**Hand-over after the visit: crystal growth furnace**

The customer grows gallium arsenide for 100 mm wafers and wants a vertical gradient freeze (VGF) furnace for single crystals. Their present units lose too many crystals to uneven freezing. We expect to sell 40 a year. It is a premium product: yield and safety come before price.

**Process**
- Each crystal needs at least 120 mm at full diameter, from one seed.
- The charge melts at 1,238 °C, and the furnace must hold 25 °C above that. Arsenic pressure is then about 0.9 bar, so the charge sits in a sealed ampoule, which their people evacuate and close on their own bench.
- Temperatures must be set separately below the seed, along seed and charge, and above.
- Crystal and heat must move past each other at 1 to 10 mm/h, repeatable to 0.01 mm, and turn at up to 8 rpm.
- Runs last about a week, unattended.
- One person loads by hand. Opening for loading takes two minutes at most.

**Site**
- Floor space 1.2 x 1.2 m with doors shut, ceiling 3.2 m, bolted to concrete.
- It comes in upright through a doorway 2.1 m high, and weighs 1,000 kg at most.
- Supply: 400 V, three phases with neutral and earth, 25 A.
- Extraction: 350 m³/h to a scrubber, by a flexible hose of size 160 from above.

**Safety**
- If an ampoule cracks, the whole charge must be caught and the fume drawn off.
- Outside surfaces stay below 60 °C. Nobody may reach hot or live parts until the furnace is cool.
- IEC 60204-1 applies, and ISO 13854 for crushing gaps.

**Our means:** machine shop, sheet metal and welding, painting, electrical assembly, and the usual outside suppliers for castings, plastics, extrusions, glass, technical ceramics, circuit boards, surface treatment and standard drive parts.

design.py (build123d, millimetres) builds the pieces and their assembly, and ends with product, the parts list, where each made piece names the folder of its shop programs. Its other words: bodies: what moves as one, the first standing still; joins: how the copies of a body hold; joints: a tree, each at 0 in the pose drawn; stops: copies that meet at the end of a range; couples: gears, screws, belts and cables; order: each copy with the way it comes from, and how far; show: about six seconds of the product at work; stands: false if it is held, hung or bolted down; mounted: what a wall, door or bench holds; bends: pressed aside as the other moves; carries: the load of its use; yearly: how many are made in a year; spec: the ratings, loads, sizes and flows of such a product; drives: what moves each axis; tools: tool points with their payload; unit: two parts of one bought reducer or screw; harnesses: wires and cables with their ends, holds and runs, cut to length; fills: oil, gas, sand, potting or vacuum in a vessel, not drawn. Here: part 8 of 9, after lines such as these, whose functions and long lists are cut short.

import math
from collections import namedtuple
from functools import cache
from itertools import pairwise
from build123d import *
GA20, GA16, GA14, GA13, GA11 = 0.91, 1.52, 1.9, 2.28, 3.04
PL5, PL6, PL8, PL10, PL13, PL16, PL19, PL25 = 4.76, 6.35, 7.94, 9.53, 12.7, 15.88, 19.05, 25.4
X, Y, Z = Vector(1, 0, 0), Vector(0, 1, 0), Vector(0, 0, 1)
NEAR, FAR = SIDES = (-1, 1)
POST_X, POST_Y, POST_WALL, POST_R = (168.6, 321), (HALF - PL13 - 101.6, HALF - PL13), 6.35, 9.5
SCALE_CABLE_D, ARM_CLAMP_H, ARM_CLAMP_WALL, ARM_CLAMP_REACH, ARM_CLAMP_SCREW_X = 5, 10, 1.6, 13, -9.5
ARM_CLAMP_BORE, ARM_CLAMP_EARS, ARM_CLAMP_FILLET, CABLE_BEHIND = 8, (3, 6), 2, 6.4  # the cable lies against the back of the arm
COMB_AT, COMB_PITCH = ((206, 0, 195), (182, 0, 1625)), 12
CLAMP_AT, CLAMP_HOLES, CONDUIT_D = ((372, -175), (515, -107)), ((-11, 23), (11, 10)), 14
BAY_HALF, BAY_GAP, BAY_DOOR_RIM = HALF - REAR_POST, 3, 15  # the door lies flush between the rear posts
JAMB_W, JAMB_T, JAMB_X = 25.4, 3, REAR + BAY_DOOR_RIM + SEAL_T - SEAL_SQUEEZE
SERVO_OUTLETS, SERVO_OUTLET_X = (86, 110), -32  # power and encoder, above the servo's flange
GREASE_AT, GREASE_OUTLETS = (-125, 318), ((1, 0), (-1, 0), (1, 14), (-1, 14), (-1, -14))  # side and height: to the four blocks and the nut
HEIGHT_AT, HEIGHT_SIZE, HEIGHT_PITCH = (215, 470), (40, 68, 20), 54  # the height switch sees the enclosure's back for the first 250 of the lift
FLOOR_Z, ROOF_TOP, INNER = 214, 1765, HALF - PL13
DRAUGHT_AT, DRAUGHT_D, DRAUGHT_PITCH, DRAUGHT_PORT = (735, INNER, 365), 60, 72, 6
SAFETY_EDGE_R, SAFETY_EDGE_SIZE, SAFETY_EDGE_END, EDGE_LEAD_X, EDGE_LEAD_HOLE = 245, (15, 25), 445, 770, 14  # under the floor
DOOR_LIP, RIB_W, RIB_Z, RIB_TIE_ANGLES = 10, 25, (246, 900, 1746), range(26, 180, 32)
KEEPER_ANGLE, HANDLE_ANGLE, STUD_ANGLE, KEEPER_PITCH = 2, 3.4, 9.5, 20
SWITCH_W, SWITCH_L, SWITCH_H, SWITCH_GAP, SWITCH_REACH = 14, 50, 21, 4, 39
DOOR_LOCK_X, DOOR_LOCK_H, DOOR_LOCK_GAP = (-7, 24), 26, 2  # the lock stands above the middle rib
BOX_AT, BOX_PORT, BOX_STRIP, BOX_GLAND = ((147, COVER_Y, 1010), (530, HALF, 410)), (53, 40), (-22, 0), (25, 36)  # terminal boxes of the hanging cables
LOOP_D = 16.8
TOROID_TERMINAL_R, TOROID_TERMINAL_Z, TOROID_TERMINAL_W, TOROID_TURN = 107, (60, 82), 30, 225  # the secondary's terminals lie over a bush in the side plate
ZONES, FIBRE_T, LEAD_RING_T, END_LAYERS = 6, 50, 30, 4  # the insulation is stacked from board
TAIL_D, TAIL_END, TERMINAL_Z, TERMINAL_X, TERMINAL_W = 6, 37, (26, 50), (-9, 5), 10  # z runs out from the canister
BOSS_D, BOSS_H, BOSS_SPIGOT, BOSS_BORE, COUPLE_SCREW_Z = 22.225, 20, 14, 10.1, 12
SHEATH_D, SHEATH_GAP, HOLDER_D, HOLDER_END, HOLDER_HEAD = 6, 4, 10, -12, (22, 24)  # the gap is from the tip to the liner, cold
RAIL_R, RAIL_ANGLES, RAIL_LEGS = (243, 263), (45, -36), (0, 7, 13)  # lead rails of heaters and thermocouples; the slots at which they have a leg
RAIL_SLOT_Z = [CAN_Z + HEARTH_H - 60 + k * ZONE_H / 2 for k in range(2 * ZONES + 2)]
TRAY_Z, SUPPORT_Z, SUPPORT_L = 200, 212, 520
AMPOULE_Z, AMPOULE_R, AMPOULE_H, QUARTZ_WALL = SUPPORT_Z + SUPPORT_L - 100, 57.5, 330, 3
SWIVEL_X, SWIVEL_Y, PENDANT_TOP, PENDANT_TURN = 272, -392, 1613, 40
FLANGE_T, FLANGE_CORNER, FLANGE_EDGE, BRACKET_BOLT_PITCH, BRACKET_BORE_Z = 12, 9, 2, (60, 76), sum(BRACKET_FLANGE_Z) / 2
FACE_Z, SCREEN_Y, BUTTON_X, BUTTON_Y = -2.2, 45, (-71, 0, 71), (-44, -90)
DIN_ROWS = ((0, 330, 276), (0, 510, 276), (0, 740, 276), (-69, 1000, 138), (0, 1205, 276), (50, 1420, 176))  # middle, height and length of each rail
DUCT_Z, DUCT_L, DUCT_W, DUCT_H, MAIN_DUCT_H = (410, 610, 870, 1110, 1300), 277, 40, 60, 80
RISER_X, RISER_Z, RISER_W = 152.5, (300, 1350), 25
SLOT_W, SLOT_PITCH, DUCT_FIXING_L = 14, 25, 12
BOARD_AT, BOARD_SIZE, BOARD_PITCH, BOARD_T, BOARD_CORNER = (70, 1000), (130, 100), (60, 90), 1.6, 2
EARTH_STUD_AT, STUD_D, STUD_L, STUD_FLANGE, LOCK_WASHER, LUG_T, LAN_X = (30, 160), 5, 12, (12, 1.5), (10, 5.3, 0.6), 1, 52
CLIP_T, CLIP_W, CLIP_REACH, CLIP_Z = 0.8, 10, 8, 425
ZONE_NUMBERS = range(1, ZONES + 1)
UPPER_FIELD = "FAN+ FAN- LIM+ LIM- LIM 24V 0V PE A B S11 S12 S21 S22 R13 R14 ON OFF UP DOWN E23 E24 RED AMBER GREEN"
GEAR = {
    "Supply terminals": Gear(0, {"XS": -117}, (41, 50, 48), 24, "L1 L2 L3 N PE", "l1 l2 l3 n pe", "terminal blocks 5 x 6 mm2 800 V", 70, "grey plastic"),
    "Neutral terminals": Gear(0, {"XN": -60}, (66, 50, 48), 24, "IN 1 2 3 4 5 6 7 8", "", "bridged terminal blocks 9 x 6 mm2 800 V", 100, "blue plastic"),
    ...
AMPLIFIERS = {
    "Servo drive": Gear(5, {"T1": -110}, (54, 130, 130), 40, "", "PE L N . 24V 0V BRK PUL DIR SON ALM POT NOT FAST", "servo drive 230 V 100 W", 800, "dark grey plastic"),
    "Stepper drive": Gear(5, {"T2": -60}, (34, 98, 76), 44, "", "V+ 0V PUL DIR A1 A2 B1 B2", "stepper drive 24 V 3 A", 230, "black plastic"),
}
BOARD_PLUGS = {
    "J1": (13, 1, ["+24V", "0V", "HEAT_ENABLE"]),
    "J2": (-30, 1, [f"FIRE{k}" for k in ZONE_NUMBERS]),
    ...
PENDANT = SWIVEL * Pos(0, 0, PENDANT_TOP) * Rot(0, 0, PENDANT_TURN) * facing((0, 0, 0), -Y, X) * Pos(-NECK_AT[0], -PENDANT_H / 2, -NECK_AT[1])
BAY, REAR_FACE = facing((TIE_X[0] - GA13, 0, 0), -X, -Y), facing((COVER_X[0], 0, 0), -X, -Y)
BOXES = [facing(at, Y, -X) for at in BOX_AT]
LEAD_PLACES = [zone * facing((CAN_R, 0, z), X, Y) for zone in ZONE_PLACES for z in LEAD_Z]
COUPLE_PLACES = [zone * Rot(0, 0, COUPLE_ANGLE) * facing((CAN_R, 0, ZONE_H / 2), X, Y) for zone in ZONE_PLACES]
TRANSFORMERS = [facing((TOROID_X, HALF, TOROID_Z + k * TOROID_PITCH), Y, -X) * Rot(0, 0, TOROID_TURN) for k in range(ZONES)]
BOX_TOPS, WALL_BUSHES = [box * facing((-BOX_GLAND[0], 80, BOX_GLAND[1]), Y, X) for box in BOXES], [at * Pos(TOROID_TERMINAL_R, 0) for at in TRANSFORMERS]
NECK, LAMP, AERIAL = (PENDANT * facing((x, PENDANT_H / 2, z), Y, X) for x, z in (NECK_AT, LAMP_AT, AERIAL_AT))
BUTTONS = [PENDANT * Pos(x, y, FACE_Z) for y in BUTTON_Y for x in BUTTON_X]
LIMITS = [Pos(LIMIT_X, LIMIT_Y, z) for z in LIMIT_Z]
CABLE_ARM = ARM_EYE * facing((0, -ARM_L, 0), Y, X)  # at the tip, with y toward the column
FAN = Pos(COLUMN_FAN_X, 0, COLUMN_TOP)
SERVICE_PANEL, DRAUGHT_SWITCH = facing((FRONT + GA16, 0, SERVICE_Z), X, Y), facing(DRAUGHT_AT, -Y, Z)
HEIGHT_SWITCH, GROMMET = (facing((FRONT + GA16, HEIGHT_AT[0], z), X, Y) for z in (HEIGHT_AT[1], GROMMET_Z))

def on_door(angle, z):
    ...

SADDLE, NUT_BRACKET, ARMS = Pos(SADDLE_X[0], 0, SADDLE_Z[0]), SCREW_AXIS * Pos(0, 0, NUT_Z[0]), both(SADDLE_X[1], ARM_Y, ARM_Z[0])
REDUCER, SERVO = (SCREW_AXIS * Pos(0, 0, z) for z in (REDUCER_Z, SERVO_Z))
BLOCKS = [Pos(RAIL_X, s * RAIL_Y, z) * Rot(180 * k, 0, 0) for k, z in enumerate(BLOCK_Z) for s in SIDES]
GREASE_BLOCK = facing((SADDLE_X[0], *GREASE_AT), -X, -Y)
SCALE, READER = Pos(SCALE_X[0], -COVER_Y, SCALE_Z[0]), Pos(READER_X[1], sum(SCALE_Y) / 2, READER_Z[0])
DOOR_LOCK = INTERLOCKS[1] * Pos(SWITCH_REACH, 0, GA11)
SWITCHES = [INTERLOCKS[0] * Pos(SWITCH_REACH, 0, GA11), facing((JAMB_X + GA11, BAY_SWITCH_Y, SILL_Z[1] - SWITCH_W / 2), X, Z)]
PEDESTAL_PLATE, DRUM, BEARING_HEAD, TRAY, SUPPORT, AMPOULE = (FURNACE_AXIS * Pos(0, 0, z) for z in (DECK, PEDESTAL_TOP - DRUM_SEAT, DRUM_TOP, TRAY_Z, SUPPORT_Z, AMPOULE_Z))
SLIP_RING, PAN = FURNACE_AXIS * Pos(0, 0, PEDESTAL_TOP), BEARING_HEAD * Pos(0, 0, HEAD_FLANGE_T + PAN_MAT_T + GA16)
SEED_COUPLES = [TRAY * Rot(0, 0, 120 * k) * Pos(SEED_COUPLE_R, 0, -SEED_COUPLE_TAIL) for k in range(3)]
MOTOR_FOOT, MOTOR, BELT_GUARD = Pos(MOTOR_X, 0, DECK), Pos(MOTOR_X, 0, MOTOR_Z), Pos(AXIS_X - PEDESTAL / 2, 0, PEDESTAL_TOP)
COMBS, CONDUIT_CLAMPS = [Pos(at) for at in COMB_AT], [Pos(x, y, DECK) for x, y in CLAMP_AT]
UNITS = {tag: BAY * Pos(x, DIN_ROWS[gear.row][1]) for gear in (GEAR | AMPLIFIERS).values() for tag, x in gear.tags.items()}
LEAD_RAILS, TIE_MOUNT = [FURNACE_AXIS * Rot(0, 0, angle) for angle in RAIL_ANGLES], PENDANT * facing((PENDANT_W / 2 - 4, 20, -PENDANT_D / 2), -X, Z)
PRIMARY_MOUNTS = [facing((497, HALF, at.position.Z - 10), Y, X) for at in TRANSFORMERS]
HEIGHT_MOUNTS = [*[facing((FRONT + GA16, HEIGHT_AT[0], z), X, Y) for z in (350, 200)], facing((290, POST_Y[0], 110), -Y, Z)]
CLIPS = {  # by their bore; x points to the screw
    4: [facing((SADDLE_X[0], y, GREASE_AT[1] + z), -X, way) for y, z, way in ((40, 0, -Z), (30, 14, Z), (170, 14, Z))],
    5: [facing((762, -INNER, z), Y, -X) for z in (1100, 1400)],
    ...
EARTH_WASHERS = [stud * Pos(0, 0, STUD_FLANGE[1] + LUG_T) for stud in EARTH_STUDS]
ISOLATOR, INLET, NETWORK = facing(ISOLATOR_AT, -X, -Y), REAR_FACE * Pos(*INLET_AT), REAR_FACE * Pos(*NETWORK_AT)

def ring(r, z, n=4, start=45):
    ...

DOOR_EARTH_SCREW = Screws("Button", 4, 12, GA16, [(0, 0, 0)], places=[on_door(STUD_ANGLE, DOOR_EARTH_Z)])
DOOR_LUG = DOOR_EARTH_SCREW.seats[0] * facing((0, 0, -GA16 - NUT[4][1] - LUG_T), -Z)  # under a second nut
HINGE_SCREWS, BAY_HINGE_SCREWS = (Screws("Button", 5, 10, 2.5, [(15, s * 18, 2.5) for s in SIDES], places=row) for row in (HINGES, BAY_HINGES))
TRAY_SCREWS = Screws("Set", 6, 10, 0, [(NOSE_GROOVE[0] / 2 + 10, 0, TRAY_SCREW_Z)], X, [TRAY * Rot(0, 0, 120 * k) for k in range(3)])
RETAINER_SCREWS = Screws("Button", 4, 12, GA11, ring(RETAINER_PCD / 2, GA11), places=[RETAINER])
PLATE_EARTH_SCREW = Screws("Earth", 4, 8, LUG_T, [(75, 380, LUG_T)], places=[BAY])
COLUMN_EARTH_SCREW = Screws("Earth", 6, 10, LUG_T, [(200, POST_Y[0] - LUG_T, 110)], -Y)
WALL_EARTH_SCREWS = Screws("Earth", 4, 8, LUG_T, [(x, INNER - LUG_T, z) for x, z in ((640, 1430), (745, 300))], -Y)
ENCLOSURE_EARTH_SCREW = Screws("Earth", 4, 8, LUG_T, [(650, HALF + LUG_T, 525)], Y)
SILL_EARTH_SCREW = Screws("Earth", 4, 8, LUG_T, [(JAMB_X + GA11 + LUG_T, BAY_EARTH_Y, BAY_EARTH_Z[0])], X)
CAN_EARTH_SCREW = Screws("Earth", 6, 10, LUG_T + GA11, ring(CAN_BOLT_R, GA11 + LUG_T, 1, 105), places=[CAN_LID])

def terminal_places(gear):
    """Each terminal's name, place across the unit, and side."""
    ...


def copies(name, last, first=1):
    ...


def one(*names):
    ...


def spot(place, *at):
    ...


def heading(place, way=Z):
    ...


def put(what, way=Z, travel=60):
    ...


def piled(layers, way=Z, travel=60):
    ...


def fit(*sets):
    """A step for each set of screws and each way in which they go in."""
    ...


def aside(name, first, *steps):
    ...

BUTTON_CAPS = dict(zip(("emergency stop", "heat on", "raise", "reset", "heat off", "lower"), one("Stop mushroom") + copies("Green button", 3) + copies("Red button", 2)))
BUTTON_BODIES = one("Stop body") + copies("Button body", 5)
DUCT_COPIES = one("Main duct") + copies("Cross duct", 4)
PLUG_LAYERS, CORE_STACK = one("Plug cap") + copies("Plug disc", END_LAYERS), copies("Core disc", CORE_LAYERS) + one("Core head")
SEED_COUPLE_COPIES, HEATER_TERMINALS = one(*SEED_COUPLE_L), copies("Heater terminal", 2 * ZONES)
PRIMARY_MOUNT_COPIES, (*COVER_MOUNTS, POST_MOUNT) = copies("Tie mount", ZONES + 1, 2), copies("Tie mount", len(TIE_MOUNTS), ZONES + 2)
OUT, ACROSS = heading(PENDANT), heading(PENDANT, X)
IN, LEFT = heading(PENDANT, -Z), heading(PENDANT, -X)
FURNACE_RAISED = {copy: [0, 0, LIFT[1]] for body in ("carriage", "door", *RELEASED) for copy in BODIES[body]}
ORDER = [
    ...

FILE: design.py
    {"put": ["@bay door"], "turn": {"at": [JAMB_X + JAMB_T, JAMB_W - BAY_HALF, 0], "axis": list(Z), "angle": 3}, "path": [[0, 14, 0], [-60, 0, 0]]}, *fit(BAY_HINGE_SCREWS),
    # The support is built on the bench; like the ampoule, it comes in from the front under the raised furnace
    aside("support", "Support tray-1",
          put(SEED_COUPLE_COPIES, Z, 90), put("Socket liner-1", Z, SUPPORT_L), aside("core", CORE_STACK[0], *piled(CORE_STACK[1:])),
          *piled(["@core", "Cooling rod-1", "Support tube-1"], Z, SUPPORT_L),
          *[step for k in (1, 2) for step in (
              aside(f"jacket {k}", f"Support jacket-{k}", put(copies("Jacket pad", 6 * k - 3, 6 * k - 5), -Z), put(copies("Jacket pad", 6 * k, 6 * k - 2))),
              put(f"@jacket {k}", Z, SUPPORT_L))]),
    {"put": ["@support"], "path": [[0, 0, 30], [450, 0, 0]], "aside": FURNACE_RAISED}, *fit(TRAY_SCREWS),
    aside("ampoule", "Ampoule-1", *piled(one("Crucible", "Seed", "Charge", "Boron oxide"), Z, AMPOULE_H), put("Ampoule cap-1")),
    {"put": ["@ampoule"], "path": [[0, 0, 105], [450, 0, 0]], "aside": FURNACE_RAISED},
]


# Heaters 1 to 6, 230 V 9 A each, two on a phase: contactor K1, fuse F, thyristor controller V, terminal box XB, heater loop, transformer; from there 70 V 28.6 A to the spiral.
# 230 V from the control breaker Q2: power supply G1, and through contactor K2 the servo drive T1.
# Stop button, both door switches, draught relay K3 and limiter B1 lie in both channels of the safety relay KS, which drops K1, K2, the firing signals, the brake and the
# stepper drive T2, and stays off until it is reset. The draught switch works K3 and tells A1, which shows the alarm on lamp and screen; A1 also reads K1's coil feed.
# B1 watches every zone by the second pair of its thermocouple. The height switch lies in the feed of K1's coil: no heat with the furnace raised by more than 250.
# The controller A1 reads the thermocouples through A2 and A3, and fires the zones through the zone board, plugs J1 to J7.
# Lift: T1 feeds the servo and its brake through the servo cables. The limit switches stop T1 directly (POT, NOT) and also tell A1; the scale reaches A1 through the zone board.
# T1 lowers only while NOT is fed through the lower limit, the safety edge and a second contact of the button, whatever A1 asks.
# Until B1 finds all zones below 60 C, the door's bolt stays shot, T1's gear input FAST is off, so that the lift only creeps, and POT is fed only through the height switch.
# Rotation: T2, 24 V 2 A, through X1 and a white conduit; the seed thermocouples come back through the slip ring and the other conduit.
# 24 V 5 A from G1: terminals XP and XM, then the zone board's fuses for the fan, the limit and draught switches, the scale's 5 V and the pendant.
# Screens are earthed at one end: the field cables' and their pairs' on X1, the furnace pairs' on the boxes' screen bars, and all of these on XE.
PHASES = {"L1": "brown", "L2": "black", "L3": "grey"}
EARTH, CONTROL, RETURN = "green-yellow", "0.5 mm2 blue", "0.5 mm2 white"
COUPLES = {f"{use}{k}": (k, unit) for use, unit in (("COUPLE", "A2"), ("LIMIT", "B1")) for k in ZONE_NUMBERS}  # each pair's zone, and what reads it
PRIMARY_AMPS, SPIRAL_AMPS = 9, 28.6
HEATER_CORES = [(f"ZONE{k}{pole}", "black", PRIMARY_AMPS) for pole in "LN" for k in ZONE_NUMBERS] + [("PE", EARTH, 0)]
DOOR_CORES, DRAUGHT_CORES = [(net, "grey", 0.05) for net in ("STOP1", "STOP2", "DOOR1", "DOOR2")], [("UPPER_24V", "brown", 0.05), ("DRAUGHT", "black", 0.05)]
EDGE_CORES, LOCK_CORES = [("LOWER_LIMIT", "brown", 0.02), ("EDGE_FREE", "black", 0.02)], [("COLD", "brown", 0.2), ("0V", "blue", 0.2)]
HEIGHT_CORES = [("HEAT", "brown", 0.3), ("HEAT_LOW", "white", 0.3), ("UPPER_LIMIT", "blue", 0.01), ("MAY_RAISE", "black", 0.01)]
DRAIN = ("SCREEN", "grey", 0)
SIGNAL_CORES = [*[(couple + pole, colour, 0.001) for couple in COUPLES for pole, colour in zip("PN", ("orange", "white"))], *DOOR_CORES, *DRAUGHT_CORES, *EDGE_CORES, *LOCK_CORES, DRAIN]
SEED_CORES = [(f"SEED{k}{pole}", colour, 0.001) for k in (1, 2, 3) for pole, colour in zip("PN", ("orange", "white"))]
STEPPER_CORES = [(f"STEP_{pin}", colour, 2) for pin, colour in zip(("A1", "A2", "B1", "B2"), ("brown", "white", "green", "yellow"))]


def chains(size, amps, **nets):
    """Each net's wires go from terminal to terminal; a comma starts a new chain."""
    return [(net, a, b, size, amps) for net, ways in nets.items() for way in ways.split(",") for a, b in pairwise(way.split())]


MAINS_WIRES = [
    *[wire for k, (phase, colour) in enumerate(PHASES.items(), 1) for wire in (
        *chains(f"6 mm2 {colour} 600 V", 19, **{phase: f"XS.{phase} Q1.{2 * k}", f"{phase}_MAIN": f"Q1.{2 * k - 1} K1.{2 * k - 1}"}),
        *chains(f"4 mm2 {colour} 600 V", PRIMARY_AMPS, **{f"{phase}_HEAT": f"F{k}.2 K1.{2 * k} F{k + 3}.2"}))],
    *[wire for k in ZONE_NUMBERS for wire in (
        *chains("2.5 mm2 black 600 V", PRIMARY_AMPS, **{f"FUSED{k}": f"F{k}.1 V{k}.L1", f"ZONE{k}L": f"V{k}.T1 XB.ZONE{k}L"}),
        (f"N>ZONE{k}N", f"XN.{k}", f"XB.ZONE{k}N", "2.5 mm2 blue 600 V", PRIMARY_AMPS))],
    *chains("6 mm2 blue 600 V", 19, N="XS.N XN.IN"), *chains("1.5 mm2 blue 600 V", 2.5, N="XN.7 G1.N, XN.8 K2.4", SERVO_N="K2.3 T1.N"),
    *chains("4 mm2 brown 600 V", 3, L1_MAIN="K1.1 Q2.1"), *chains("1.5 mm2 black 600 V", 3, CONTROL_L="Q2.2 K2.2 G1.L", SERVO_L="K2.1 T1.L"),
    *chains(f"6 mm2 {EARTH}", 0, PE="XS.PE XE.IN"), *chains(f"2.5 mm2 {EARTH}", 0, PE="XE.1 XB.PE, XE.2 G1.PE, XE.3 T1.PE"),
    *[(net, f"T2.{net[-2:]}", f"X1.{net[-2:]}", f"0.75 mm2 {colour} 600 V", amps) for net, colour, amps in STEPPER_CORES],
]
CONTROL_WIRES = [
    ("+24V", "G1.+1", "XP.1", "1.5 mm2 red", 4.5), ("0V", "G1.-1", "XM.1", "1.5 mm2 white", 4.5), ("0V>PE", "G1.-2", "XE.4", f"1.5 mm2 {EARTH}", 0),
    *[("+24V", f"XP.{k}", to, "0.5 mm2 red", amps) for k, (to, amps) in enumerate(
        {"A1.L+": 0.5, "A2.L+": 0.1, "A3.L+": 0.1, "J1.1": 1, "KS.A1": 0.6, "B1.A1": 0.3, "T1.24V": 0.1, "KS.33": 1.2}.items(), 2)],
    *chains("0.5 mm2 red", 0.5, **{"+24V": "KS.A1 KS.23, B1.A1 B1.33 KS.41"}),
    *[("0V", f"XM.{k}", to, RETURN, amps) for k, (to, amps) in enumerate(
        {"A1.M": 0.5, "A2.M": 0.1, "A3.M": 0.1, "J1.2": 1, "KS.A2": 0.35, "B1.A2": 0.5, "T1.0V": 0.4, "T2.0V": 1.2}.items(), 2)],
    *chains(RETURN, 0.4, **{"0V": "KS.A2 K3.A2 XB.0V, B1.A2 K2.A2 K1.A2"}),
    *chains(f"0.75 mm2 {EARTH}", 0, PE="XE.5 X2.PE, XE.6 A3.FE A2.FE"), *chains("0.5 mm2 grey", 0, SCREEN="X1.SCREEN1 X1.SCREEN3 X1.SCREEN2"),
    *[("PE>SCREEN", f"XE.{k}", to, f"0.75 mm2 {EARTH}", 0) for k, to in ((8, "XB.SCREEN"), (9, "X1.SCREEN1"))],
    *chains("0.5 mm2 yellow", 0.05, MIRROR1="KS.S33 K1.21", MIRROR2="K1.22 K2.22", READY="K2.21 X2.R13", RESET="X2.R14 KS.S34"),
    *chains(CONTROL, 0.3, HEAT="A1.Q14 X1.H13", HEAT_LOW="X1.H14 KS.13", HEAT_ENABLE="J1.3 A1.I11 KS.14 K1.A1"),
    *chains(CONTROL, 0.05, UPPER_24V="X2.LIM+ XB.UPPER_24V", DRAUGHT="XB.DRAUGHT A1.I10 K3.A1"), *chains(CONTROL, 0.2, COLD="XB.COLD B1.34 T1.FAST"),
    *chains(CONTROL, 0.5, LIFT_ENABLE="KS.24 K2.A1 T1.BRK"), *chains(CONTROL, 1.2, STEPPER_24V="KS.34 T2.V+"),
    *chains(CONTROL, 0.01, LIFT_PULSE="A1.Q0 T1.PUL", LIFT_WAY="A1.Q1 T1.DIR", SERVO_ON="A1.Q2 T1.SON", SERVO_ALARM="T1.ALM A1.I2", TURN_PULSE="A1.Q3 T2.PUL", TURN_WAY="A1.Q4 T2.DIR",
            UPPER_LIMIT="X2.LIM A1.I3 B1.43 X1.H23", MAY_RAISE="X1.H24 B1.44 T1.POT",
            LOWER_LIMIT="X1.LIM A1.I9 XB.LOWER_LIMIT", EDGE_FREE="XB.EDGE_FREE A1.I12 X2.E23", MAY_LOWER="X2.E24 T1.NOT",
            HEAT_ON="X2.ON A1.I4", HEAT_OFF="X2.OFF A1.I5", RAISE="X2.UP A1.I6", LOWER="X2.DOWN A1.I7", TRIPPED="KS.42 A1.I8"),
    *chains(CONTROL, 0.05, RED="A1.Q5 X2.RED", AMBER="A1.Q6 X2.AMBER", GREEN="A1.Q7 X2.GREEN"),
    *[(f"FIRE{k}", f"A1.Q{k + 7}", f"J2.{k}", CONTROL, 0.01) for k in ZONE_NUMBERS],
]
# Twisted pairs: kind, cores, and the terminals at both ends
COUPLE_PAIR, DATA_PAIR, PLAIN_PAIR, PAIR_D = "2x0.22 screened twisted PTFE compensating cable", "2x0.14 screened twisted cable", "2x0.25 twisted PTFE cable", 3
# Both safety channels go from contact to contact in one pair; the relay KS trips on a short between them
SAFETY_CHAIN = {"SAFE": ("KS.S11 KS.S21", "X2.S11 X2.S21"), "STOP": ("X2.S12 X2.S22", "XB.STOP1 XB.STOP2"), "DOOR": ("XB.DOOR1 XB.DOOR2", "K3.14 K3.24"),
                "DRAWN": ("K3.13 K3.23", "B1.13 B1.23"), "COOL": ("B1.14 B1.24", "X1.D11 X1.D21"), "SHUT": ("X1.D12 X1.D22", "KS.S12 KS.S22")}
BOARD_OUTLETS = {"J3": (0.01, [f"V{k}.+ V{k}.-" for k in reversed(ZONE_NUMBERS)]), "J4": (0.3, ["X2.FAN+ X2.FAN-", "X2.24V X2.0V", "X2.LIM+ X2.LIM-"]),
                 "J5": (0.1, ["X1.LIM+ X1.LIM-", "X1.5V X1.0V"]), "J7": (0.01, ["A1.I0 A1.I1"])}
BUS_CORES, COUNT_CORES = [("BUS_A", "green", 0.02), ("BUS_B", "yellow", 0.02)], [("SCALE_A", "green", 0.02), ("SCALE_B", "yellow", 0.02)]
CONTROL_PAIRS = [
    *[(COUPLE_PAIR, SIGNAL_CORES[2 * k:2 * k + 2], f"XB.{couple}P XB.{couple}N", f"{unit}.{zone}+ {unit}.{zone}-") for k, (couple, (zone, unit)) in enumerate(COUPLES.items())],
    *[(COUPLE_PAIR, SEED_CORES[2 * k - 2:2 * k], f"X1.{k}P X1.{k}N", f"A3.{k}+ A3.{k}-") for k in (1, 2, 3)],
    (DATA_PAIR, BUS_CORES, "A1.A A1.B", "X2.A X2.B"), (DATA_PAIR, COUNT_CORES, "X1.A X1.B", "J6.2 J6.1"),
    *[(PLAIN_PAIR, [(f"{net}1", "yellow", 0.05), (f"{net}2", "orange", 0.05)], *ends) for net, ends in SAFETY_CHAIN.items()],
    *[(PLAIN_PAIR, [(net, colour, amps) for net, colour in zip(BOARD_PLUGS[plug][2][2 * k:], ("blue", "white"))], f"{plug}.{2 * k + 1} {plug}.{2 * k + 2}", to)
      for plug, (amps, ways) in BOARD_OUTLETS.items() for k, to in enumerate(ways)],
]
TAGS = {tag: (f"{name}-{k}", gear) for name, gear in (GEAR | AMPLIFIERS).items() for k, tag in enumerate(gear.tags, 1)}
Terminal, Drop = namedtuple("Terminal", "tag pin at side duct"), namedtuple("Drop", "slot duct side terminals")
FERRULE, LOOM_BEND, PAIR_BEND = 5, 18, 23

def terminal(name):
    """Its place in the bay, the side on which its wire leaves, and the height of the duct there."""
    tag, pin = name.split(".")
    if tag in BOARD_PLUGS:
        x, side, _ = BOARD_PLUGS[tag]
        at = Vector(BOARD_AT) + (x, side * (BOARD_SIZE[1] / 2 + FERRULE), 15)
    else:
        gear = TAGS[tag][1]
        x, side = next((x, side) for other, x, side in terminal_places(gear) if other == pin)
        at = Vector(gear.tags[tag] + x, DIN_ROWS[gear.row][1] + side * gear.size[1] / 2, gear.entry)
    return Terminal(tag, pin, at, side, min(DUCT_Z, key=lambda z: abs(z - at.Y)))


def middle(points):
    return sum(map(Vector, points), Vector()) / len(points)


def ferrules(copy, pins, out):
    return {"on": copy, "by": "ferrule", "at": list(middle(pins.values())), "out": list(out), "pins": pins}


def bay_end(terminals):
    tag, _, _, side, _ = next(iter(terminals))
    if tag in BOARD_PLUGS:
        return {"board": "Zone board-1", "ref": tag, "keyed": "coding profiles"}
    return ferrules(TAGS[tag][0], {t.pin: spot(BAY, t.at) for t in terminals}, side * Z)


def box_end(n, x, cores, side):
    """One half of a terminal box's strip, from above or below."""
    lowest = BOX_GLAND[1] - 4 * (len(cores) // 7)
    pins = {net: spot(BOXES[n - 1], x + 6 * (k % 7 - 3), BOX_STRIP[side > 0], lowest + 8 * (k // 7)) for k, (net, _, _) in enumerate(cores)}
    return ferrules(f"Terminal box-{n}", pins, side * Z)


def along(start, points, end, bend=LOOM_BEND, place=BAY, duct=None, **more):
    """A run that bends at each of the points between the first and the last."""
    legs = [Vector(b) - Vector(a) for a, b in pairwise(points)]
    turns = [math.radians(a.get_angle(b)) for a, b in pairwise(legs)]
    length = sum(leg.length for leg in legs) - bend * sum(2 * math.tan(turn / 2) - turn for turn in turns)
    return {"via": [start, round(length + 0.3, 1), *[spot(place, point) for point in points[1:-1]], end], **({"in": duct} if duct else {}), **more}


def loom_wires(wires, pairs):
    """The wires, and the terminals that leave a duct by the same slot."""
    drops = {}

    def way_in(names):
        if names.startswith("XB"):
            return "XB", [name[3:] for name in names.split()]
        terminals = [terminal(name) for name in names.split()]
        first, slot = terminals[0], round(middle([t.at for t in terminals]).X / SLOT_PITCH)
        end = f"{first.tag} {'upper' if first.side > 0 else 'lower'} {slot + 6}"
        drops.setdefault(end, Drop(slot * SLOT_PITCH, first.duct, first.side, {})).terminals.update({t.pin: t for t in terminals})
        return end, [t.pin for t in terminals]

    def pin(name):
        end, pins = way_in(name)
        return f"{end}.{pins[0]}"

    def pair(kind, cores, start, end):
        (a, a_pins), (b, b_pins) = way_in(start), way_in(end)
        return cable(kind, PAIR_D, cores, a, b, a_pins, b_pins)

    return {"wires": [[net, pin(a), pin(b), size, amps] for net, a, b, size, amps in wires], "cables": [pair(*row) for row in pairs]}, drops


def bay_loom(name, side, lane, wires, pairs, box_cores, to_box):
    """Rises in one side's duct, branches into the cross ducts, and leaves them by the slot nearest to each terminal."""
    loom, drops = loom_wires(wires, pairs)
    riser, riser_duct, springy = -side * RISER_X, "Power duct-1" if side == FAR else "Signal duct-1", {row[end] for row in loom["cables"] for end in ("from", "to")}
    ends = {"XB": box_end(1, side * BOX_GLAND[0], box_cores, 1), **{end: bay_end(drop.terminals.values()) for end, drop in drops.items()}}
    ducts, holds, runs = sorted({drop.duct for drop in drops.values()}), {}, []
    rising = sorted([y - SLOT_PITCH for y in ducts[1:-1]] + [y for x, y, _ in to_box[:1] if x == riser])

    def fork(x, y):
        holds[label := f"fork {round(x)} {round(y)}"] = {"at": spot(BAY, x, y, lane), "along": list(Z if x == riser else Y)}
        return label

    def trunk(duct, *corners):
        runs.append(along(fork(*corners[0]), [(*corner, lane) for corner in corners], fork(*corners[-1]), duct=duct, dressed=True))

    for low, high in pairwise(rising):
        trunk(riser_duct, (riser, low), (riser, high))
    for y in ducts:
        row = {end: drop.slot + side * (PAIR_BEND if pairs else LOOM_BEND) * (1 if abs(drop.slot - riser) < 2 * LOOM_BEND else -1) for end, drop in drops.items() if drop.duct == y}
        last_two = sorted(row, key=lambda end: side * row[end])[-2:]
        row[last_two[-1]] = row[last_two[0]]
        xs, turn = sorted(set(row.values()), reverse=side == NEAR), min(rising, key=lambda height: abs(height - y))
        if len(row) > 1:
            trunk(riser_duct if abs(turn - y) > 2 * SLOT_PITCH else None, (riser, turn), (riser, y), (xs[0], y))
        for a, b in pairwise(xs):
            trunk(DUCT_COPIES[DUCT_Z.index(y)], (a, y), (b, y))
        for end, x in row.items():
            drop, onward = drops[end], [(x, y)] if len(row) > 1 else [(riser, y), (riser, turn)]
            at, out, corner = middle([t.at for t in drop.terminals.values()]), Y * drop.side, Vector(drop.slot, y, lane)
            points = [at + out * FERRULE, at + out * 2 * FERRULE, corner - out * SLOT_PITCH, corner, *[(*point, lane) for point in onward]]
            runs.append(along(end, points, fork(*onward[-1]), PAIR_BEND if end in springy else LOOM_BEND, dressed=end not in springy))
    strip = (BAY.inverse() * Pos(ends["XB"]["at"])).position
    runs.append(along(fork(*to_box[0][:2]), [*to_box, (strip.X, *to_box[-1][1:]), strip + Y * 3 * FERRULE, strip + Y * FERRULE], "XB", dressed=not pairs, cover="ties"))
    return {"name": name, "after": "Terminal box-1", "ends": ends, "holds": holds, "runs": runs, **loom}


def cable(kind, d, cores, start, end, start_pins=(), end_pins=()):
    """Pins that have no names are counted."""
    counted = [str(k + 1) for k in range(len(cores))]
    return {"kind": kind, "d": d, "from": start, "to": end, "cores": [[net, a, b, colour, amps] for (net, colour, amps), a, b in zip(cores, start_pins or counted, end_pins or counted)]}


def lead(copy, at, out):
    return {"on": copy, "by": "lead", "at": at, "out": list(out)}


def lug(copy, d, seat, out):
    return {"on": copy, "by": f"ring M{d}", "at": spot(seat, 0, 0, -LUG_T), "out": list(out), "row": heading(seat)}


def comb_tie(n, y, d):
    return {"tie": f"Cable comb-{n}", "at": spot(COMBS[n - 1], -d / 2 - 0.1, COMB_PITCH * round(y / COMB_PITCH), 0), "along": list(Z)}


def edge_ties(n, d, *ys):
    """Along the edge of a comb that faces the switchgear."""
    return {f"edge {k}": {"tie": f"Cable comb-{n}", "at": spot(COMBS[n - 1], GA11 / 2, y, (15.1 + d / 2) * (3 - 2 * n)), "along": list(Y)} for k, y in enumerate(ys, 1)}


def field_end(names):
    tag, pins = names.split(".")
    return bay_end([terminal(f"{tag}.{pin}") for pin in pins.split()])


def field_cable(name, kind, d, cores, unit, terminals, holds, runs, after):
    """A unit's own cable, which ends on the lower or the upper terminals."""
    end = field_end(terminals)
    if any("comb" in run for run in runs):
        holds = {**holds, "comb": comb_tie(int(terminals[1]), end["at"][1], d)}
    return {"name": name, "after": after, "ends": {"unit": unit, "terminals": end}, "holds": holds, "runs": runs, "cables": [cable(kind, d, cores, "unit", "terminals", (), end["pins"])]}


def limit_cable(n, name, ties, run):
    cores = [(f"{name.upper()}_24V", "brown", 0.02), ("0V", "blue", 0.02), (f"{name.upper()}_LIMIT", "black", 0.01)]
    return field_cable(f"{name} limit", "3x0.25 cable", 4.3, cores, lead(f"Limit switch-{n}", spot(LIMITS[n - 1], -22, 0, 0), -X), f"X{n}.lim+ lim- lim", edge_ties(n, 4.3, *ties), [run], "@panel")


def servo_cable(name, kind, d, outlet, across, plug, lengths, cores):
    socket = spot(UNITS["T1"], across, AMPLIFIERS["Servo drive"].size[1] / 2, 44)
    return {
        "name": name, "after": "@panel", "holds": {"comb": comb_tie(2, socket[1], d)}, "runs": [["motor", lengths[0], "comb", lengths[1], "drive"]],
        "ends": {"motor": lead("Servo case-1", spot(SERVO, SERVO_OUTLET_X, 0, outlet), -X), "drive": {"on": "Servo drive-1", "by": plug, "at": socket, "out": list(Z), "row": list(X)}},
        "cables": [cable(kind, d, cores, "motor", "drive")],
    }


def conduit_holds(k):
    x, z = CLAMP_HOLES[k]
    return {name: {"by": f"Conduit clamp-{n}", "at": spot(CONDUIT_CLAMPS[n - 1], x, 0, z), "along": list(Y)} for n, name in ((1, "column"), (2, "hood"))}


def hanging_loop(name, kind, side, length, cores):
    """Hangs between the glands of the two terminal boxes, and rolls as the furnace rises."""
    boxes, nets = {"column": (1, side * BOX_GLAND[0]), "furnace": (2, -side * BOX_GLAND[0])}, [net for net, _, _ in cores]
    return {
        "name": name, "after": "@inlet", "ends": {end: box_end(n, x, cores, -1) for end, (n, x) in boxes.items()},
        "holds": {f"{end} gland": {"by": f"Terminal box-{n}", "at": spot(BOXES[n - 1], x, -95, BOX_GLAND[1]), "along": list(-Z)} for end, (n, x) in boxes.items()},
        "runs": [["column", 68.2, "column gland", length, "furnace gland", 68.2, "furnace"]], "cables": [cable(kind, LOOP_D, cores, "column", "furnace", nets, nets)],
    }


def earth_bond(name, size, ring_end, run, after, **holds):
    return {"name": f"{name.title()} earth", "after": after, "ends": {"bar": field_end(f"XE.{name}"), "lug": ring_end}, "holds": holds, "runs": [run],
            "wires": [["PE", f"bar.{name}", "lug.1", f"{size} mm2 {EARTH}"]]}


def isolator_end(side):
    return ferrules("Isolator case-1", {phase: spot(ISOLATOR, 16 * k - 16, side * 27.5, -48) for k, phase in enumerate(PHASES)}, side * Z)


def clip(bore, k):
    place = CLIPS[bore][k - 1]
    return {"by": f"Clip {bore}-{k}", "at": spot(place, 0, 0, CLIP_T + bore / 2), "along": heading(place, Y)}


def grease_line(k, copy, at, out, *way, **holds):
    """Pushed into its block or nut before the saddle covers the fitting."""
    (side, height), later = GREASE_OUTLETS[k - 1], {"after": "@saddle"}
    return {
        "name": f"Grease line {k}", "after": "@limit 2", "holds": {name: hold | later for name, hold in holds.items()}, "runs": [["outlet", *way, "nipple"]],
        "ends": {"outlet": {"on": "Grease distributor-1", "by": "fitting", "at": spot(GREASE_BLOCK, side * 20, height, 8), "out": list(-side * Y), **later},
                 "nipple": {"on": copy, "by": "fitting", "at": at, "out": list(out)}},
        "cables": [{"kind": "PA hose", "d": 4, "from": "outlet", "to": "nipple"}],
    }


def block_line(k, *way, **holds):
    """The lower blocks have elbows, the upper ones straight fittings."""
    at, out = ((34, SIDES[k % 2] * 4.5, 56), SIDES[k % 2] * Y) if k < 3 else ((34, 0, 60.7), -Z)
    return grease_line(k, f"Guide block-{k}", spot(BLOCKS[k - 1], at), out, *way, **holds)


def seed_leads():
    """The thermocouples' leads plug into the slip ring's, inside the spindle; these are long enough to draw the plug out with the lifted tray."""
    tails = {f"couple {k}": lead(copy, spot(at, 0, 0, 0), -Z) for k, (copy, at) in enumerate(zip(SEED_COUPLE_COPIES, SEED_COUPLES))}
    inline = {"by": "Micro-Fit 2x3", "at": spot(TRAY, 0, 0, -50), "row": list(X), "body": "rotation"}

    def wires(start):
        return [[net, start(k), f"plug.{k + 1}", f"0.22 mm2 {colour} PTFE", amps] for k, (net, colour, amps) in enumerate(SEED_CORES)]

    return [
        {"name": "Slip ring leads", "after": "@spindle", "runs": [["rotor", 145, "plug"]], "wires": wires(lambda k: f"rotor.{k + 1}"),
         "ends": {"rotor": lead("Slip ring rotor-1", spot(SLIP_RING, 0, 0, 37), Z), "plug": {**inline, "out": list(-Z), "mates": "Seed leads.plug"}}},
        {"name": "Seed leads", "after": "@support", "ends": {**tails, "plug": {**inline, "out": list(Z), "mates": "Slip ring leads.plug", "fitted_in_place": True}},
         "holds": {"fork": {"at": spot(TRAY, 0, 0, -26), "along": list(Z)}}, "runs": [["plug", 16.2, "fork"], *[["fork", 29, tail] for tail in tails]],
         "wires": wires(lambda k: f"couple {k // 2}.{k % 2 + 1}")},
    ]


def rail_tie(n, slot, d):
    """An ETFE tie round a lead rail's outer edge."""
    return {"tie": f"Lead rail-{n}", "at": spot(LEAD_RAILS[n - 1], RAIL_R[1] + d / 2 + 0.7, 0, RAIL_SLOT_Z[slot]), "along": list(Z)}


def mount_tie(copy, place, d):
    return {"tie": copy, "at": spot(place, 0, 0, 6.2 + d / 2), "along": heading(place, Y)}


def straight_runs(holds):
    return [[a, round(math.dist(holds[a]["at"], holds[b]["at"]) + 0.1, 1), b] for a, b in pairwise(holds)]


def plug(copy, kind, at, out, **more):
    return {"on": copy, "by": kind, "at": at, "out": list(out), **more}


def door_switch_plug(n):
    return plug(f"Door switch-{n}", "M8 4", spot(SWITCHES[n - 1], 0, SWITCH_L / 2, 14), heading(SWITCHES[n - 1], Y))


def transformer_end(k, side):
    pins = {pole: spot(TRANSFORMERS[k - 1], side * TOROID_TERMINAL_R, 4 * s, TOROID_TERMINAL_Z[0]) for pole, s in zip("LN" if side < 0 else "AB", SIDES)}
    return ferrules(f"Heater transformer-{k}", pins, -Y)


def primary_leads():
    """Rise from the top of the terminal box, under the transformers' cover."""
    ties = {f"tie {k}": mount_tie(copy, at, 4.4 * math.sqrt(2 * (ZONES + 1 - k)) + 1) for k, (copy, at) in enumerate(zip(PRIMARY_MOUNT_COPIES, PRIMARY_MOUNTS), 1)}
    return {
        "name": "Primary leads", "after": ENCLOSURE_EARTH_SCREW.copies[0], "holds": {"fork": {"at": spot(BOX_TOPS[1], 0, 0, 10), "along": list(Z)}, **ties},
        "ends": {"box": box_end(2, -BOX_GLAND[0], HEATER_CORES, 1), **{f"transformer {k}": transformer_end(k, -1) for k in ZONE_NUMBERS},
                 "enclosure": lug(ENCLOSURE_EARTH_SCREW.copies[0], 4, ENCLOSURE_EARTH_SCREW.seats[0], -X)},
        "runs": [["box", 85.2, "fork", 150, "tie 1"], ["fork", 100, "enclosure"], *straight_runs(ties), *[[f"tie {k}", 120, f"transformer {k}"] for k in ZONE_NUMBERS]],
        "wires": [*[[f"ZONE{k}{pole}", f"box.ZONE{k}{pole}", f"transformer {k}.{pole}", f"2.5 mm2 {colour} silicone 600 V", PRIMARY_AMPS]
                    for k in ZONE_NUMBERS for pole, colour in zip("LN", ("black", "blue"))], ["PE", "box.PE", "enclosure.1", f"2.5 mm2 {EARTH} silicone"]],
    }


def heater_leads(k, fall):
    """From a transformer through the side plate to its spiral; fall: the length from the wall down to the lead rail."""
    blocks = {pole: ferrules(HEATER_TERMINALS[n], {"1": spot(LEAD_PLACES[n], 0, 0, TERMINAL_Z[1])}, X) for n, pole in enumerate("AB", 2 * k - 2)}
    return {
        "name": f"Heater leads {k}", "after": ENCLOSURE_EARTH_SCREW.copies[0], "ends": {"transformer": transformer_end(k, 1), **blocks},
        "holds": {"clip": clip(12, k), "tie": rail_tie(1, 2 * k + 1, 12)},
        "runs": [["transformer", 155, *[spot(WALL_BUSHES[k - 1], 0, 0, z) for z in (5, -20)], "clip", fall, "tie", 275, "A"], ["tie", 260, "B"]],
        "wires": [[f"SPIRAL{k}{pole}", f"transformer.{pole}", f"{pole}.1", "10 mm2 black silicone 600 V", SPIRAL_AMPS] for pole in blocks],
    }


def furnace_signals():
    """Laid before the furnace goes in, and plugged at the door. Each thermocouple has one pair for the controller and one for the limiter."""
    later = {"after": "@furnace"}
    heads = {f"couple {k}": plug(f"Thermocouple holder-{k}", "push-pull 4", spot(at, 0, 0, BOSS_H + HOLDER_HEAD[1]), heading(at), keyed="numbered sleeves and tied lengths", **later)
             for k, at in enumerate(COUPLE_PLACES, 1)}
    units = {"switch": door_switch_plug(1), "lock": plug("Door lock case-1", "M8 3", spot(DOOR_LOCK, DOOR_LOCK_X[0], 0, 17), -X),
             "draught": plug("Draught switch-1", "spade 6.3", spot(DRAUGHT_SWITCH, 0, DRAUGHT_D / 2, 20), -X, row=list(Y), pitch=10),
             "edge": plug("Safety edge-1", "M8 3", [EDGE_LEAD_X, SAFETY_EDGE_R, FLOOR_Z], Z)}
    ties = {f"tie {k + 1}": rail_tie(2, k, 1.2 * PAIR_D * math.sqrt(2 * (ZONES - k // 2))) | later for k in range(2 * ZONES)}
    wall = {f"wall {k}": clip(*which) for k, which in enumerate(((8, 1), (8, 2), (5, 1), (5, 2)), 1)}

    def from_strip(kind, d, cores, end, pins=()):
        return cable(kind, d, cores, "box", end, [net for net, _, _ in cores], pins)

    return {
        "name": "Furnace signals", "after": "Terminal box-2", "ends": {"box": box_end(2, BOX_GLAND[0], SIGNAL_CORES, 1), **heads, **units},
        "holds": {"port": {"at": spot(BOXES[1], 0, BOX_PORT[0], -PL13), "along": list(Y)}, **{f"clip {k}": clip(14, k) for k in (1, 2, 3, 4)}, "far clip": clip(8, 3), **wall, **ties},
        "runs": [["box", 77, "port"], {"via": ["port", 205, "clip 1", 181, "clip 2", 225, "clip 3", 181, "clip 4", 270, "tie 1"], "cover": "ties"}, *straight_runs(ties),
                 *[[f"tie {2 * k}", 170, end] for k, end in enumerate(heads, 1)],
                 ["clip 4", 150, "wall 1", 250.5, "wall 2", 304, [762, 14 - INNER, DOOR_LOCK.position.Z], "wall 3", 300.5, "wall 4", 115, "switch"],
                 ["wall 2", 155, "lock"], ["port", 105, "far clip", 115, "draught"], ["far clip", 280, [675, INNER - 14, 330], "edge"]],
        "cables": [*[from_strip(COUPLE_PAIR, PAIR_D, SIGNAL_CORES[2 * k:2 * k + 2], f"couple {zone}", "34" * (unit == "B1")) for k, (zone, unit) in enumerate(COUPLES.values())],
                   from_strip("4x0.25 silicone cable", 4.8, DOOR_CORES, "switch"),
                   *[from_strip("2x0.25 silicone cable", 4.2, cores, end) for end, cores in (("draught", DRAUGHT_CORES), ("edge", EDGE_CORES), ("lock", LOCK_CORES))]],
    }


def door_earth():
    ties = {f"tie {k}": {"tie": "Door rib-1", "at": spot(at, 0, GA11 + 2.2, 3 - RIB_W - GA16), "along": heading(at, X)} for k, at in enumerate([on_door(a, RIB_Z[0]) for a in RIB_TIE_ANGLES], 1)}
    return {
        "name": "Door earth", "after": "@door", "holds": ties, "wires": [["PE", "door.1", "wall.1", f"4 mm2 {EARTH} flex"]],
        "ends": {"door": lug(DOOR_EARTH_SCREW.copies[0], 4, DOOR_LUG, -Z), "wall": lug(WALL_EARTH_SCREWS.copies[1], 4, WALL_EARTH_SCREWS.seats[1], X)},
        "runs": [["door", 205, spot(on_door(STUD_ANGLE + 4, RIB_Z[0] + 60), 0, 0, -RIB_W), "tie 1"], *[[a, 150, b] for a, b in pairwise(ties)], [list(ties)[-1], 205, "wall"]],
    }


def pendant_cable():
    """Passes through post, bracket and neck, and twists as the pendant turns; its cores go on to screen, buttons and lamp."""
    contacts = dict(zip(BUTTON_CAPS, ("11 12 21 22", *["13 14"] * 4, "13 14 23 24")))
    buttons = {name: ferrules(copy, {pin: spot(at, point) for pin, point in zip(contacts[name].split(), ring(6, -45, len(contacts[name].split())))}, IN)
               for name, copy, at in zip(BUTTON_CAPS, BUTTON_BODIES, BUTTONS)}
    goes_to = {"PENDANT_24V": "screen.1", "0V": "screen.2", "PE": "screen.3", "BUS_A": "screen.4", "BUS_B": "screen.5", "SAFE1": "emergency stop.11", "STOP1": "emergency stop.12",
               "SAFE2": "emergency stop.21", "STOP2": "emergency stop.22", "READY": "reset.13", "RESET": "reset.14", "HEAT_ON": "heat on.14", "HEAT_OFF": "heat off.14",
               "RAISE": "raise.14", "LOWER": "lower.14", "EDGE_FREE": "lower.23", "MAY_LOWER": "lower.24", "RED": "lamp.1", "AMBER": "lamp.2", "GREEN": "lamp.3"}
    cores = [(net, *{"PENDANT_24V": ("red", 0.3), "0V": ("white", 0.4), "PE": (EARTH, 0)}.get(net, ("black", 0.05))) for net in goes_to]
    links = chains("0.25 mm2 red", 0.05, PENDANT_24V="screen.1 raise.13 lower.13") + [("PENDANT_24V", f"{a}.13", f"{b}.13", "0.25 mm2 red", 0.05) for a, b in pairwise(("lower", "heat off", "heat on"))]
    terminals, down = field_end("X2." + UPPER_FIELD[UPPER_FIELD.index("24V"):].lower()), list(-Z)
    forks = {f"fork {k}": {"at": spot(PENDANT, x + 22, sum(BUTTON_Y) / 2, -88), "along": ACROSS} for k, x in enumerate(BUTTON_X)}
    return {
        "name": "Pendant", "after": RETAINER_SCREWS.copies[-1],
        "ends": {"terminals": terminals, "strip": {"by": "strip", "at": spot(TIE_MOUNT, 0, -18, 10.7), "along": down, "body": "pendant"}, **buttons, "lamp": lead("Lamp base-1", spot(LAMP, 0, 0, 0), down),
                 "screen": {"on": "Screen case-1", "by": "pluggable 3.81 5", "at": spot(PENDANT, 30, SCREEN_Y - 28, FACE_Z - 30), "out": IN, "row": ACROSS, "fitted_in_place": True}},
        "holds": {"comb": comb_tie(2, -96, 9.1), "mount": {"tie": "Tie mount-1", "at": spot(TIE_MOUNT, 0, 0, 10.7), "along": down}, **forks},
        "runs": [["terminals", 185, "comb", 600, [SWIVEL_X, -POST_Y[0], BRACKET_BORE_Z], [SWIVEL_X, SWIVEL_Y + 40, BRACKET_BORE_Z], spot(NECK, 0, 0, 25), "mount", 18, "strip"],
                 ["strip", 105, "screen"], {"via": ["strip", 255, "lamp"], "cover": "sleeve"}, ["strip", 80, "fork 2", 72, "fork 1", 72, "fork 0"],
                 *[[f"fork {k % 3}", 58, end] for k, end in enumerate(buttons)]],
        "cables": [cable("20x0.25 twisted flex cable", 9.1, cores, "terminals", "strip", terminals["pins"])],
        "wires": [*[[net, f"strip.{k}", goes_to[net], f"0.25 mm2 {colour}", amps] for k, (net, colour, amps) in enumerate(cores, 1)], *map(list, links),
                  ["0V", "screen.2", "lamp.4", "0.25 mm2 white", 0.15]],
    }


def network_lead():
    """From the controller's face into the top of the signal duct, and down it to the socket in the inlet panel."""
    loop = [spot(BAY, RISER_X - short, RISER_Z[1] + rise, out) for short, rise, out in ((14, 0, 100), (9, 30, 88), (4, 42, 58), (0, 30, 28))]
    down_duct = [spot(BAY, RISER_X, z, 16) for z in range(RISER_Z[1], RISER_Z[0] - 1, -150)]
    return {
        "name": "Network", "after": "@inlet", "holds": {"comb": comb_tie(1, -144, 5.5)}, "cables": [{"kind": "Cat6", "d": 5.5, "from": "controller", "to": "socket"}],
        "ends": {"controller": {"on": "Controller-1", "by": "RJ45", "at": spot(UNITS["A1"], LAN_X, 2, GEAR["Controller"].size[2]), "out": list(-X), "row": list(Y), "exit": list(Z)},
                 "socket": {"on": "Network socket-1", "by": "RJ45", "at": spot(NETWORK, 0, 2, -30), "out": list(X), "row": list(Y)}},
        "runs": [{"via": ["controller", 1418, *loop, *down_duct, "comb"], "in": "Signal duct-1"}, ["comb", 125, "socket"]],
    }


def post_clips(*numbers):
    """Clips on the far main post, and the straight runs between them."""
    clips = {f"clip {k}": clip(10, k) for k in numbers}
    return clips, straight_runs(clips)


(SUPPLY_CLIPS, SUPPLY_RISE), (SWITCHED_CLIPS, SWITCHED_FALL) = post_clips(1, 2, 3, 4), post_clips(6, 5)
SUPPLY_NETS = {**{f"{phase}_IN": colour for phase, colour in PHASES.items()}, "N": "blue", "PE": EARTH}
SUPPLY_CORES = [(net, colour, 19 * (net != "PE")) for net, colour in SUPPLY_NETS.items()]
HARNESSES = [
    *[heater_leads(k, fall) for k, fall in enumerate((210, 220, 255, 312, 375, 440), 1)],
    {"name": "Supply", "after": "Isolator case-1",
     "ends": {"mains": {"by": "open", "at": spot(INLET, 0, 0, 70), "out": list(X)}, "strip": {"by": "strip", "at": spot(INLET, 0, 0, -24), "along": list(X)},
              "isolator": isolator_end(1), "neutral": field_end("XS.n"), "earth": field_end("XS.pe")},
     "holds": {"gland": {"by": "Supply gland-1", "at": spot(INLET, 0, 0, 20), "along": list(X)}, "comb": comb_tie(1, 108, 10), **SUPPLY_CLIPS},
     "runs": [["mains", 50, "gland", 44, "strip"], ["strip", 215, "clip 1"], *SUPPLY_RISE, ["clip 4", 145, "isolator"], ["strip", 190, "comb", 107, "neutral"], ["comb", 125, "earth"]],
     "cables": [cable("5x6 flex cable 600 V", 16, SUPPLY_CORES, "mains", "strip")],
     "wires": [[net, f"strip.{k}", to, f"6 mm2 {colour} 600 V", amps] for k, ((net, colour, amps), to) in enumerate(zip(SUPPLY_CORES, [*[f"isolator.{phase}" for phase in PHASES], "neutral.n", "earth.pe"]), 1)]},
    {"name": "Isolator leads", "after": "Isolator case-1", "ends": {"isolator": isolator_end(-1), "XS": field_end("XS.l1 l2 l3")}, "holds": SWITCHED_CLIPS,
     "runs": [["isolator", 118, "clip 6"], *SWITCHED_FALL, ["clip 5", 165, "XS"]],
     "wires": [[phase, f"isolator.{phase}", f"XS.{phase.lower()}", f"6 mm2 {colour} 600 V", 19] for phase, colour in PHASES.items()]},
    block_line(1, 72), block_line(2, 146, "clip", 177, clip=clip(4, 1)), block_line(3, 100),
    block_line(4, 136, "clip", 140.5, "outer", 76, clip=clip(4, 2), outer=clip(4, 3)),
    grease_line(5, "Ball nut-1", spot(NUT_BRACKET, 42.5, -4.5, -6), -Y, 180, [362, -88, 260], [356, -76, 217]),
    furnace_signals(),
    earth_bond("column", 6, lug(COLUMN_EARTH_SCREW.copies[0], 6, COLUMN_EARTH_SCREW.seats[0], Z), ["bar", 110, "comb", 185, "lug"], COLUMN_EARTH_SCREW.copies[0], comb=comb_tie(1, 24, 5)),
    earth_bond("plate", 6, lug(PLATE_EARTH_SCREW.copies[0], 4, PLATE_EARTH_SCREW.seats[0], Y), ["bar", 58, "lug"], PLATE_EARTH_SCREW.copies[0]),
    earth_bond("panel", 6, lug("Earth stud-1", STUD_D, EARTH_WASHERS[0], Z), ["bar", 200, "lug"], "@inlet"),
    {"name": "Bay door earth", "after": "@bay door", "runs": [["sill", 190, "door"]], "wires": [["PE", "sill.1", "door.1", f"4 mm2 {EARTH} flex"]],
     "ends": {"sill": lug(SILL_EARTH_SCREW.copies[0], 4, SILL_EARTH_SCREW.seats[0], Z), "door": lug("Earth stud-2", STUD_D, EARTH_WASHERS[1], -Z)}},
    servo_cable("Servo power", "6x0.5 screened cable 600 V", 7.5, SERVO_OUTLETS[0], 12, "pluggable 5.08 6", (190, 135),
                [("U", "brown", 1.1), ("V", "black", 1.1), ("W", "grey", 1.1), ("PE", EARTH, 0), ("BRAKE", "red", 0.3), ("0V", "blue", 0.3)]),
    servo_cable("Servo encoder", "4x0.25 screened cable", 6, SERVO_OUTLETS[1], -10, "D-sub 9", (205, 110),
                [("ENC_5V", "red", 0.15), ("ENC_0V", "black", 0.15), ("ENC_P", "green", 0.02), ("ENC_N", "yellow", 0.02)]),
    limit_cable(1, "Lower", (78, 6, -54), ["unit", 145, "edge 1", 73, "edge 2", 61, "edge 3", 115, "terminals"]),
    limit_cable(2, "Upper", (66, -18), ["unit", 315, [270, 135, 1520], [255, 125, 1615], "edge 1", 85, "edge 2", 190, "terminals"]),
    field_cable("Bay door switch", "4x0.25 silicone cable", 4.8, [(net, "grey", 0.05) for net in ("COOL1", "SHUT1", "COOL2", "SHUT2")],
                door_switch_plug(2), "X1.d11 d12 d21 d22", {}, [["unit", 130, "terminals"]], "@panel"),
    field_cable("Height switch", "4x0.25 silicone cable", 4.8, HEIGHT_CORES, lead("Height switch-1", spot(HEIGHT_SWITCH, 0, -HEIGHT_SIZE[1] / 2, 8.6), -Z), "X1.h13 h14 h23 h24",
                {f"mount {k}": mount_tie(copy, at, 4.8) for k, (copy, at) in enumerate(zip([*COVER_MOUNTS, POST_MOUNT], HEIGHT_MOUNTS), 1)},
                [["unit", 87, "mount 1", 150.2, "mount 2", 230, spot(GROMMET, 0, 20, 22), *[spot(GROMMET, 0, 0, z) for z in (3, -8)], "mount 3", 295, [215, 60, 100], "comb", 108, "terminals"]], "@front"),
    field_cable("Bay fan", "2x0.25 cable", 4.2, [("BAY_FAN", "red", 0.25), ("0V", "black", 0.25)], lead("Fan-1", spot(FAN, 30, -60, -20), -Y), "X2.fan+ fan-", {},
                [["unit", 135, "comb", 185, "terminals"]], "@cap"),
    field_cable("Scale", "4x0.14 screened white flex cable", SCALE_CABLE_D, [("+5V", "brown", 0.1), ("0V", "white", 0.1), *COUNT_CORES, DRAIN], lead("Scale reader-1", spot(READER, -11, -5, -8), -Z), "X1.5v 0v a b screen3",
                {name: {how: copy, "at": spot(CABLE_ARM, 0, CABLE_BEHIND + play, z), "along": heading(CABLE_ARM, -Z)}
                 for name, how, copy, play, z in (("arm top", "tie", "Cable arm-1", 0.2, 120), ("arm tip", "by", "Arm clamp-1", 0, ARM_CLAMP_H / 2))},
                [["unit", 872, [413, -314, 194], [394, -323, 172], [360, -324, 182], [336, -322, 240], [324, -312, 414], [318, -300, 620], [316, -298, 780], [300, -314, 820], [283, -333, 795],
                  "arm top", 115.2, "arm tip", 928, [296, -322, 405], [304, -310, 224], [322, -305, 108], [346, -296, 62], [352, -270, 57], [345, -170, 70], [250, -130, 100], "comb", 108, "terminals"]], "@inlet"),
    field_cable("Rotation motor", "4x0.5 screened cable", 6.5, [*STEPPER_CORES, DRAIN], lead("Gear motor case-1", spot(MOTOR, 0, -30, 72), -Y), "X1.a1 a2 b1 b2 screen1", conduit_holds(0),
                [["unit", 195, [508, -66, 130], [503, -64, 80], "hood"],
                 {"via": ["hood", 425, [501, -182, 42], [488, -238, 42], [457, -284, 42], [411, -302, 42], [356, -281, 42], [347, -235, 42], "column"], "cover": "white conduit 10"},
                 ["column", 310, [330, -100, 70], [240, -60, 105], "comb", 108, "terminals"]], "Toothed belt-1"),

    field_cable("Seed thermocouples", "6x0.22 screened compensating cable", 6, [*SEED_CORES, DRAIN], lead("Slip ring stator-1", spot(SLIP_RING, -16, 0, 11), -X), "X1.1p 1n 2p 2n 3p 3n screen2",
                {**conduit_holds(1), "clip": clip(6, 1)},
                [["unit", 106, "clip", 160, [552, -22, 38], [545, -70, 35], "hood"],
                 {"via": ["hood", 455, [520, -177, 27], [504, -229, 27], [474, -277, 27], [430, -303, 27], [382, -303, 27], [349, -278, 27], [347, -238, 27], "column"], "cover": "white conduit 10"},
                 ["column", 330, [368, -125, 46], [330, -84, 62], [240, -80, 100], "comb", 108, "terminals"]], "Toothed belt-1"),
    hanging_loop("Heater loop", "14x2.5 flex cable 600 V", FAR, 1320, HEATER_CORES),
    hanging_loop("Signal loop", "36x0.5 screened twisted flex compensating cable", NEAR, 1170, SIGNAL_CORES),
    {"name": "Canister earth", "after": "@furnace", "runs": [["wall", 145, "canister"]], "wires": [["PE", "wall.1", "canister.1", f"4 mm2 {EARTH} silicone"]],
     "ends": {"wall": lug(WALL_EARTH_SCREWS.copies[0], 4, WALL_EARTH_SCREWS.seats[0], -X), "canister": lug(CAN_EARTH_SCREW.copies[0], 6, CAN_EARTH_SCREW.seats[0], -X)}},
    *seed_leads(), door_earth(), network_lead(),
    {"name": "Aerial lead", "after": RETAINER_SCREWS.copies[-1], "runs": [["aerial", 100, "screen"]], "cables": [{"kind": "coax", "d": 1.8, "from": "aerial", "to": "screen"}],
     "ends": {"aerial": lead("Aerial-1", spot(AERIAL, 0, 0, -8), -Z), "screen": {"on": "Screen case-1", "by": "SMA", "at": spot(PENDANT, -30, SCREEN_Y + 15, FACE_Z - 30), "out": IN}}},
    pendant_cable(), primary_leads(),
    bay_loom("Mains loom", FAR, 20, MAINS_WIRES, [], HEATER_CORES, [(-RISER_X, 915, 20), (-RISER_X, 945, 20), (-RISER_X, 1015, 84), (-RISER_X, 1063, 84)]),
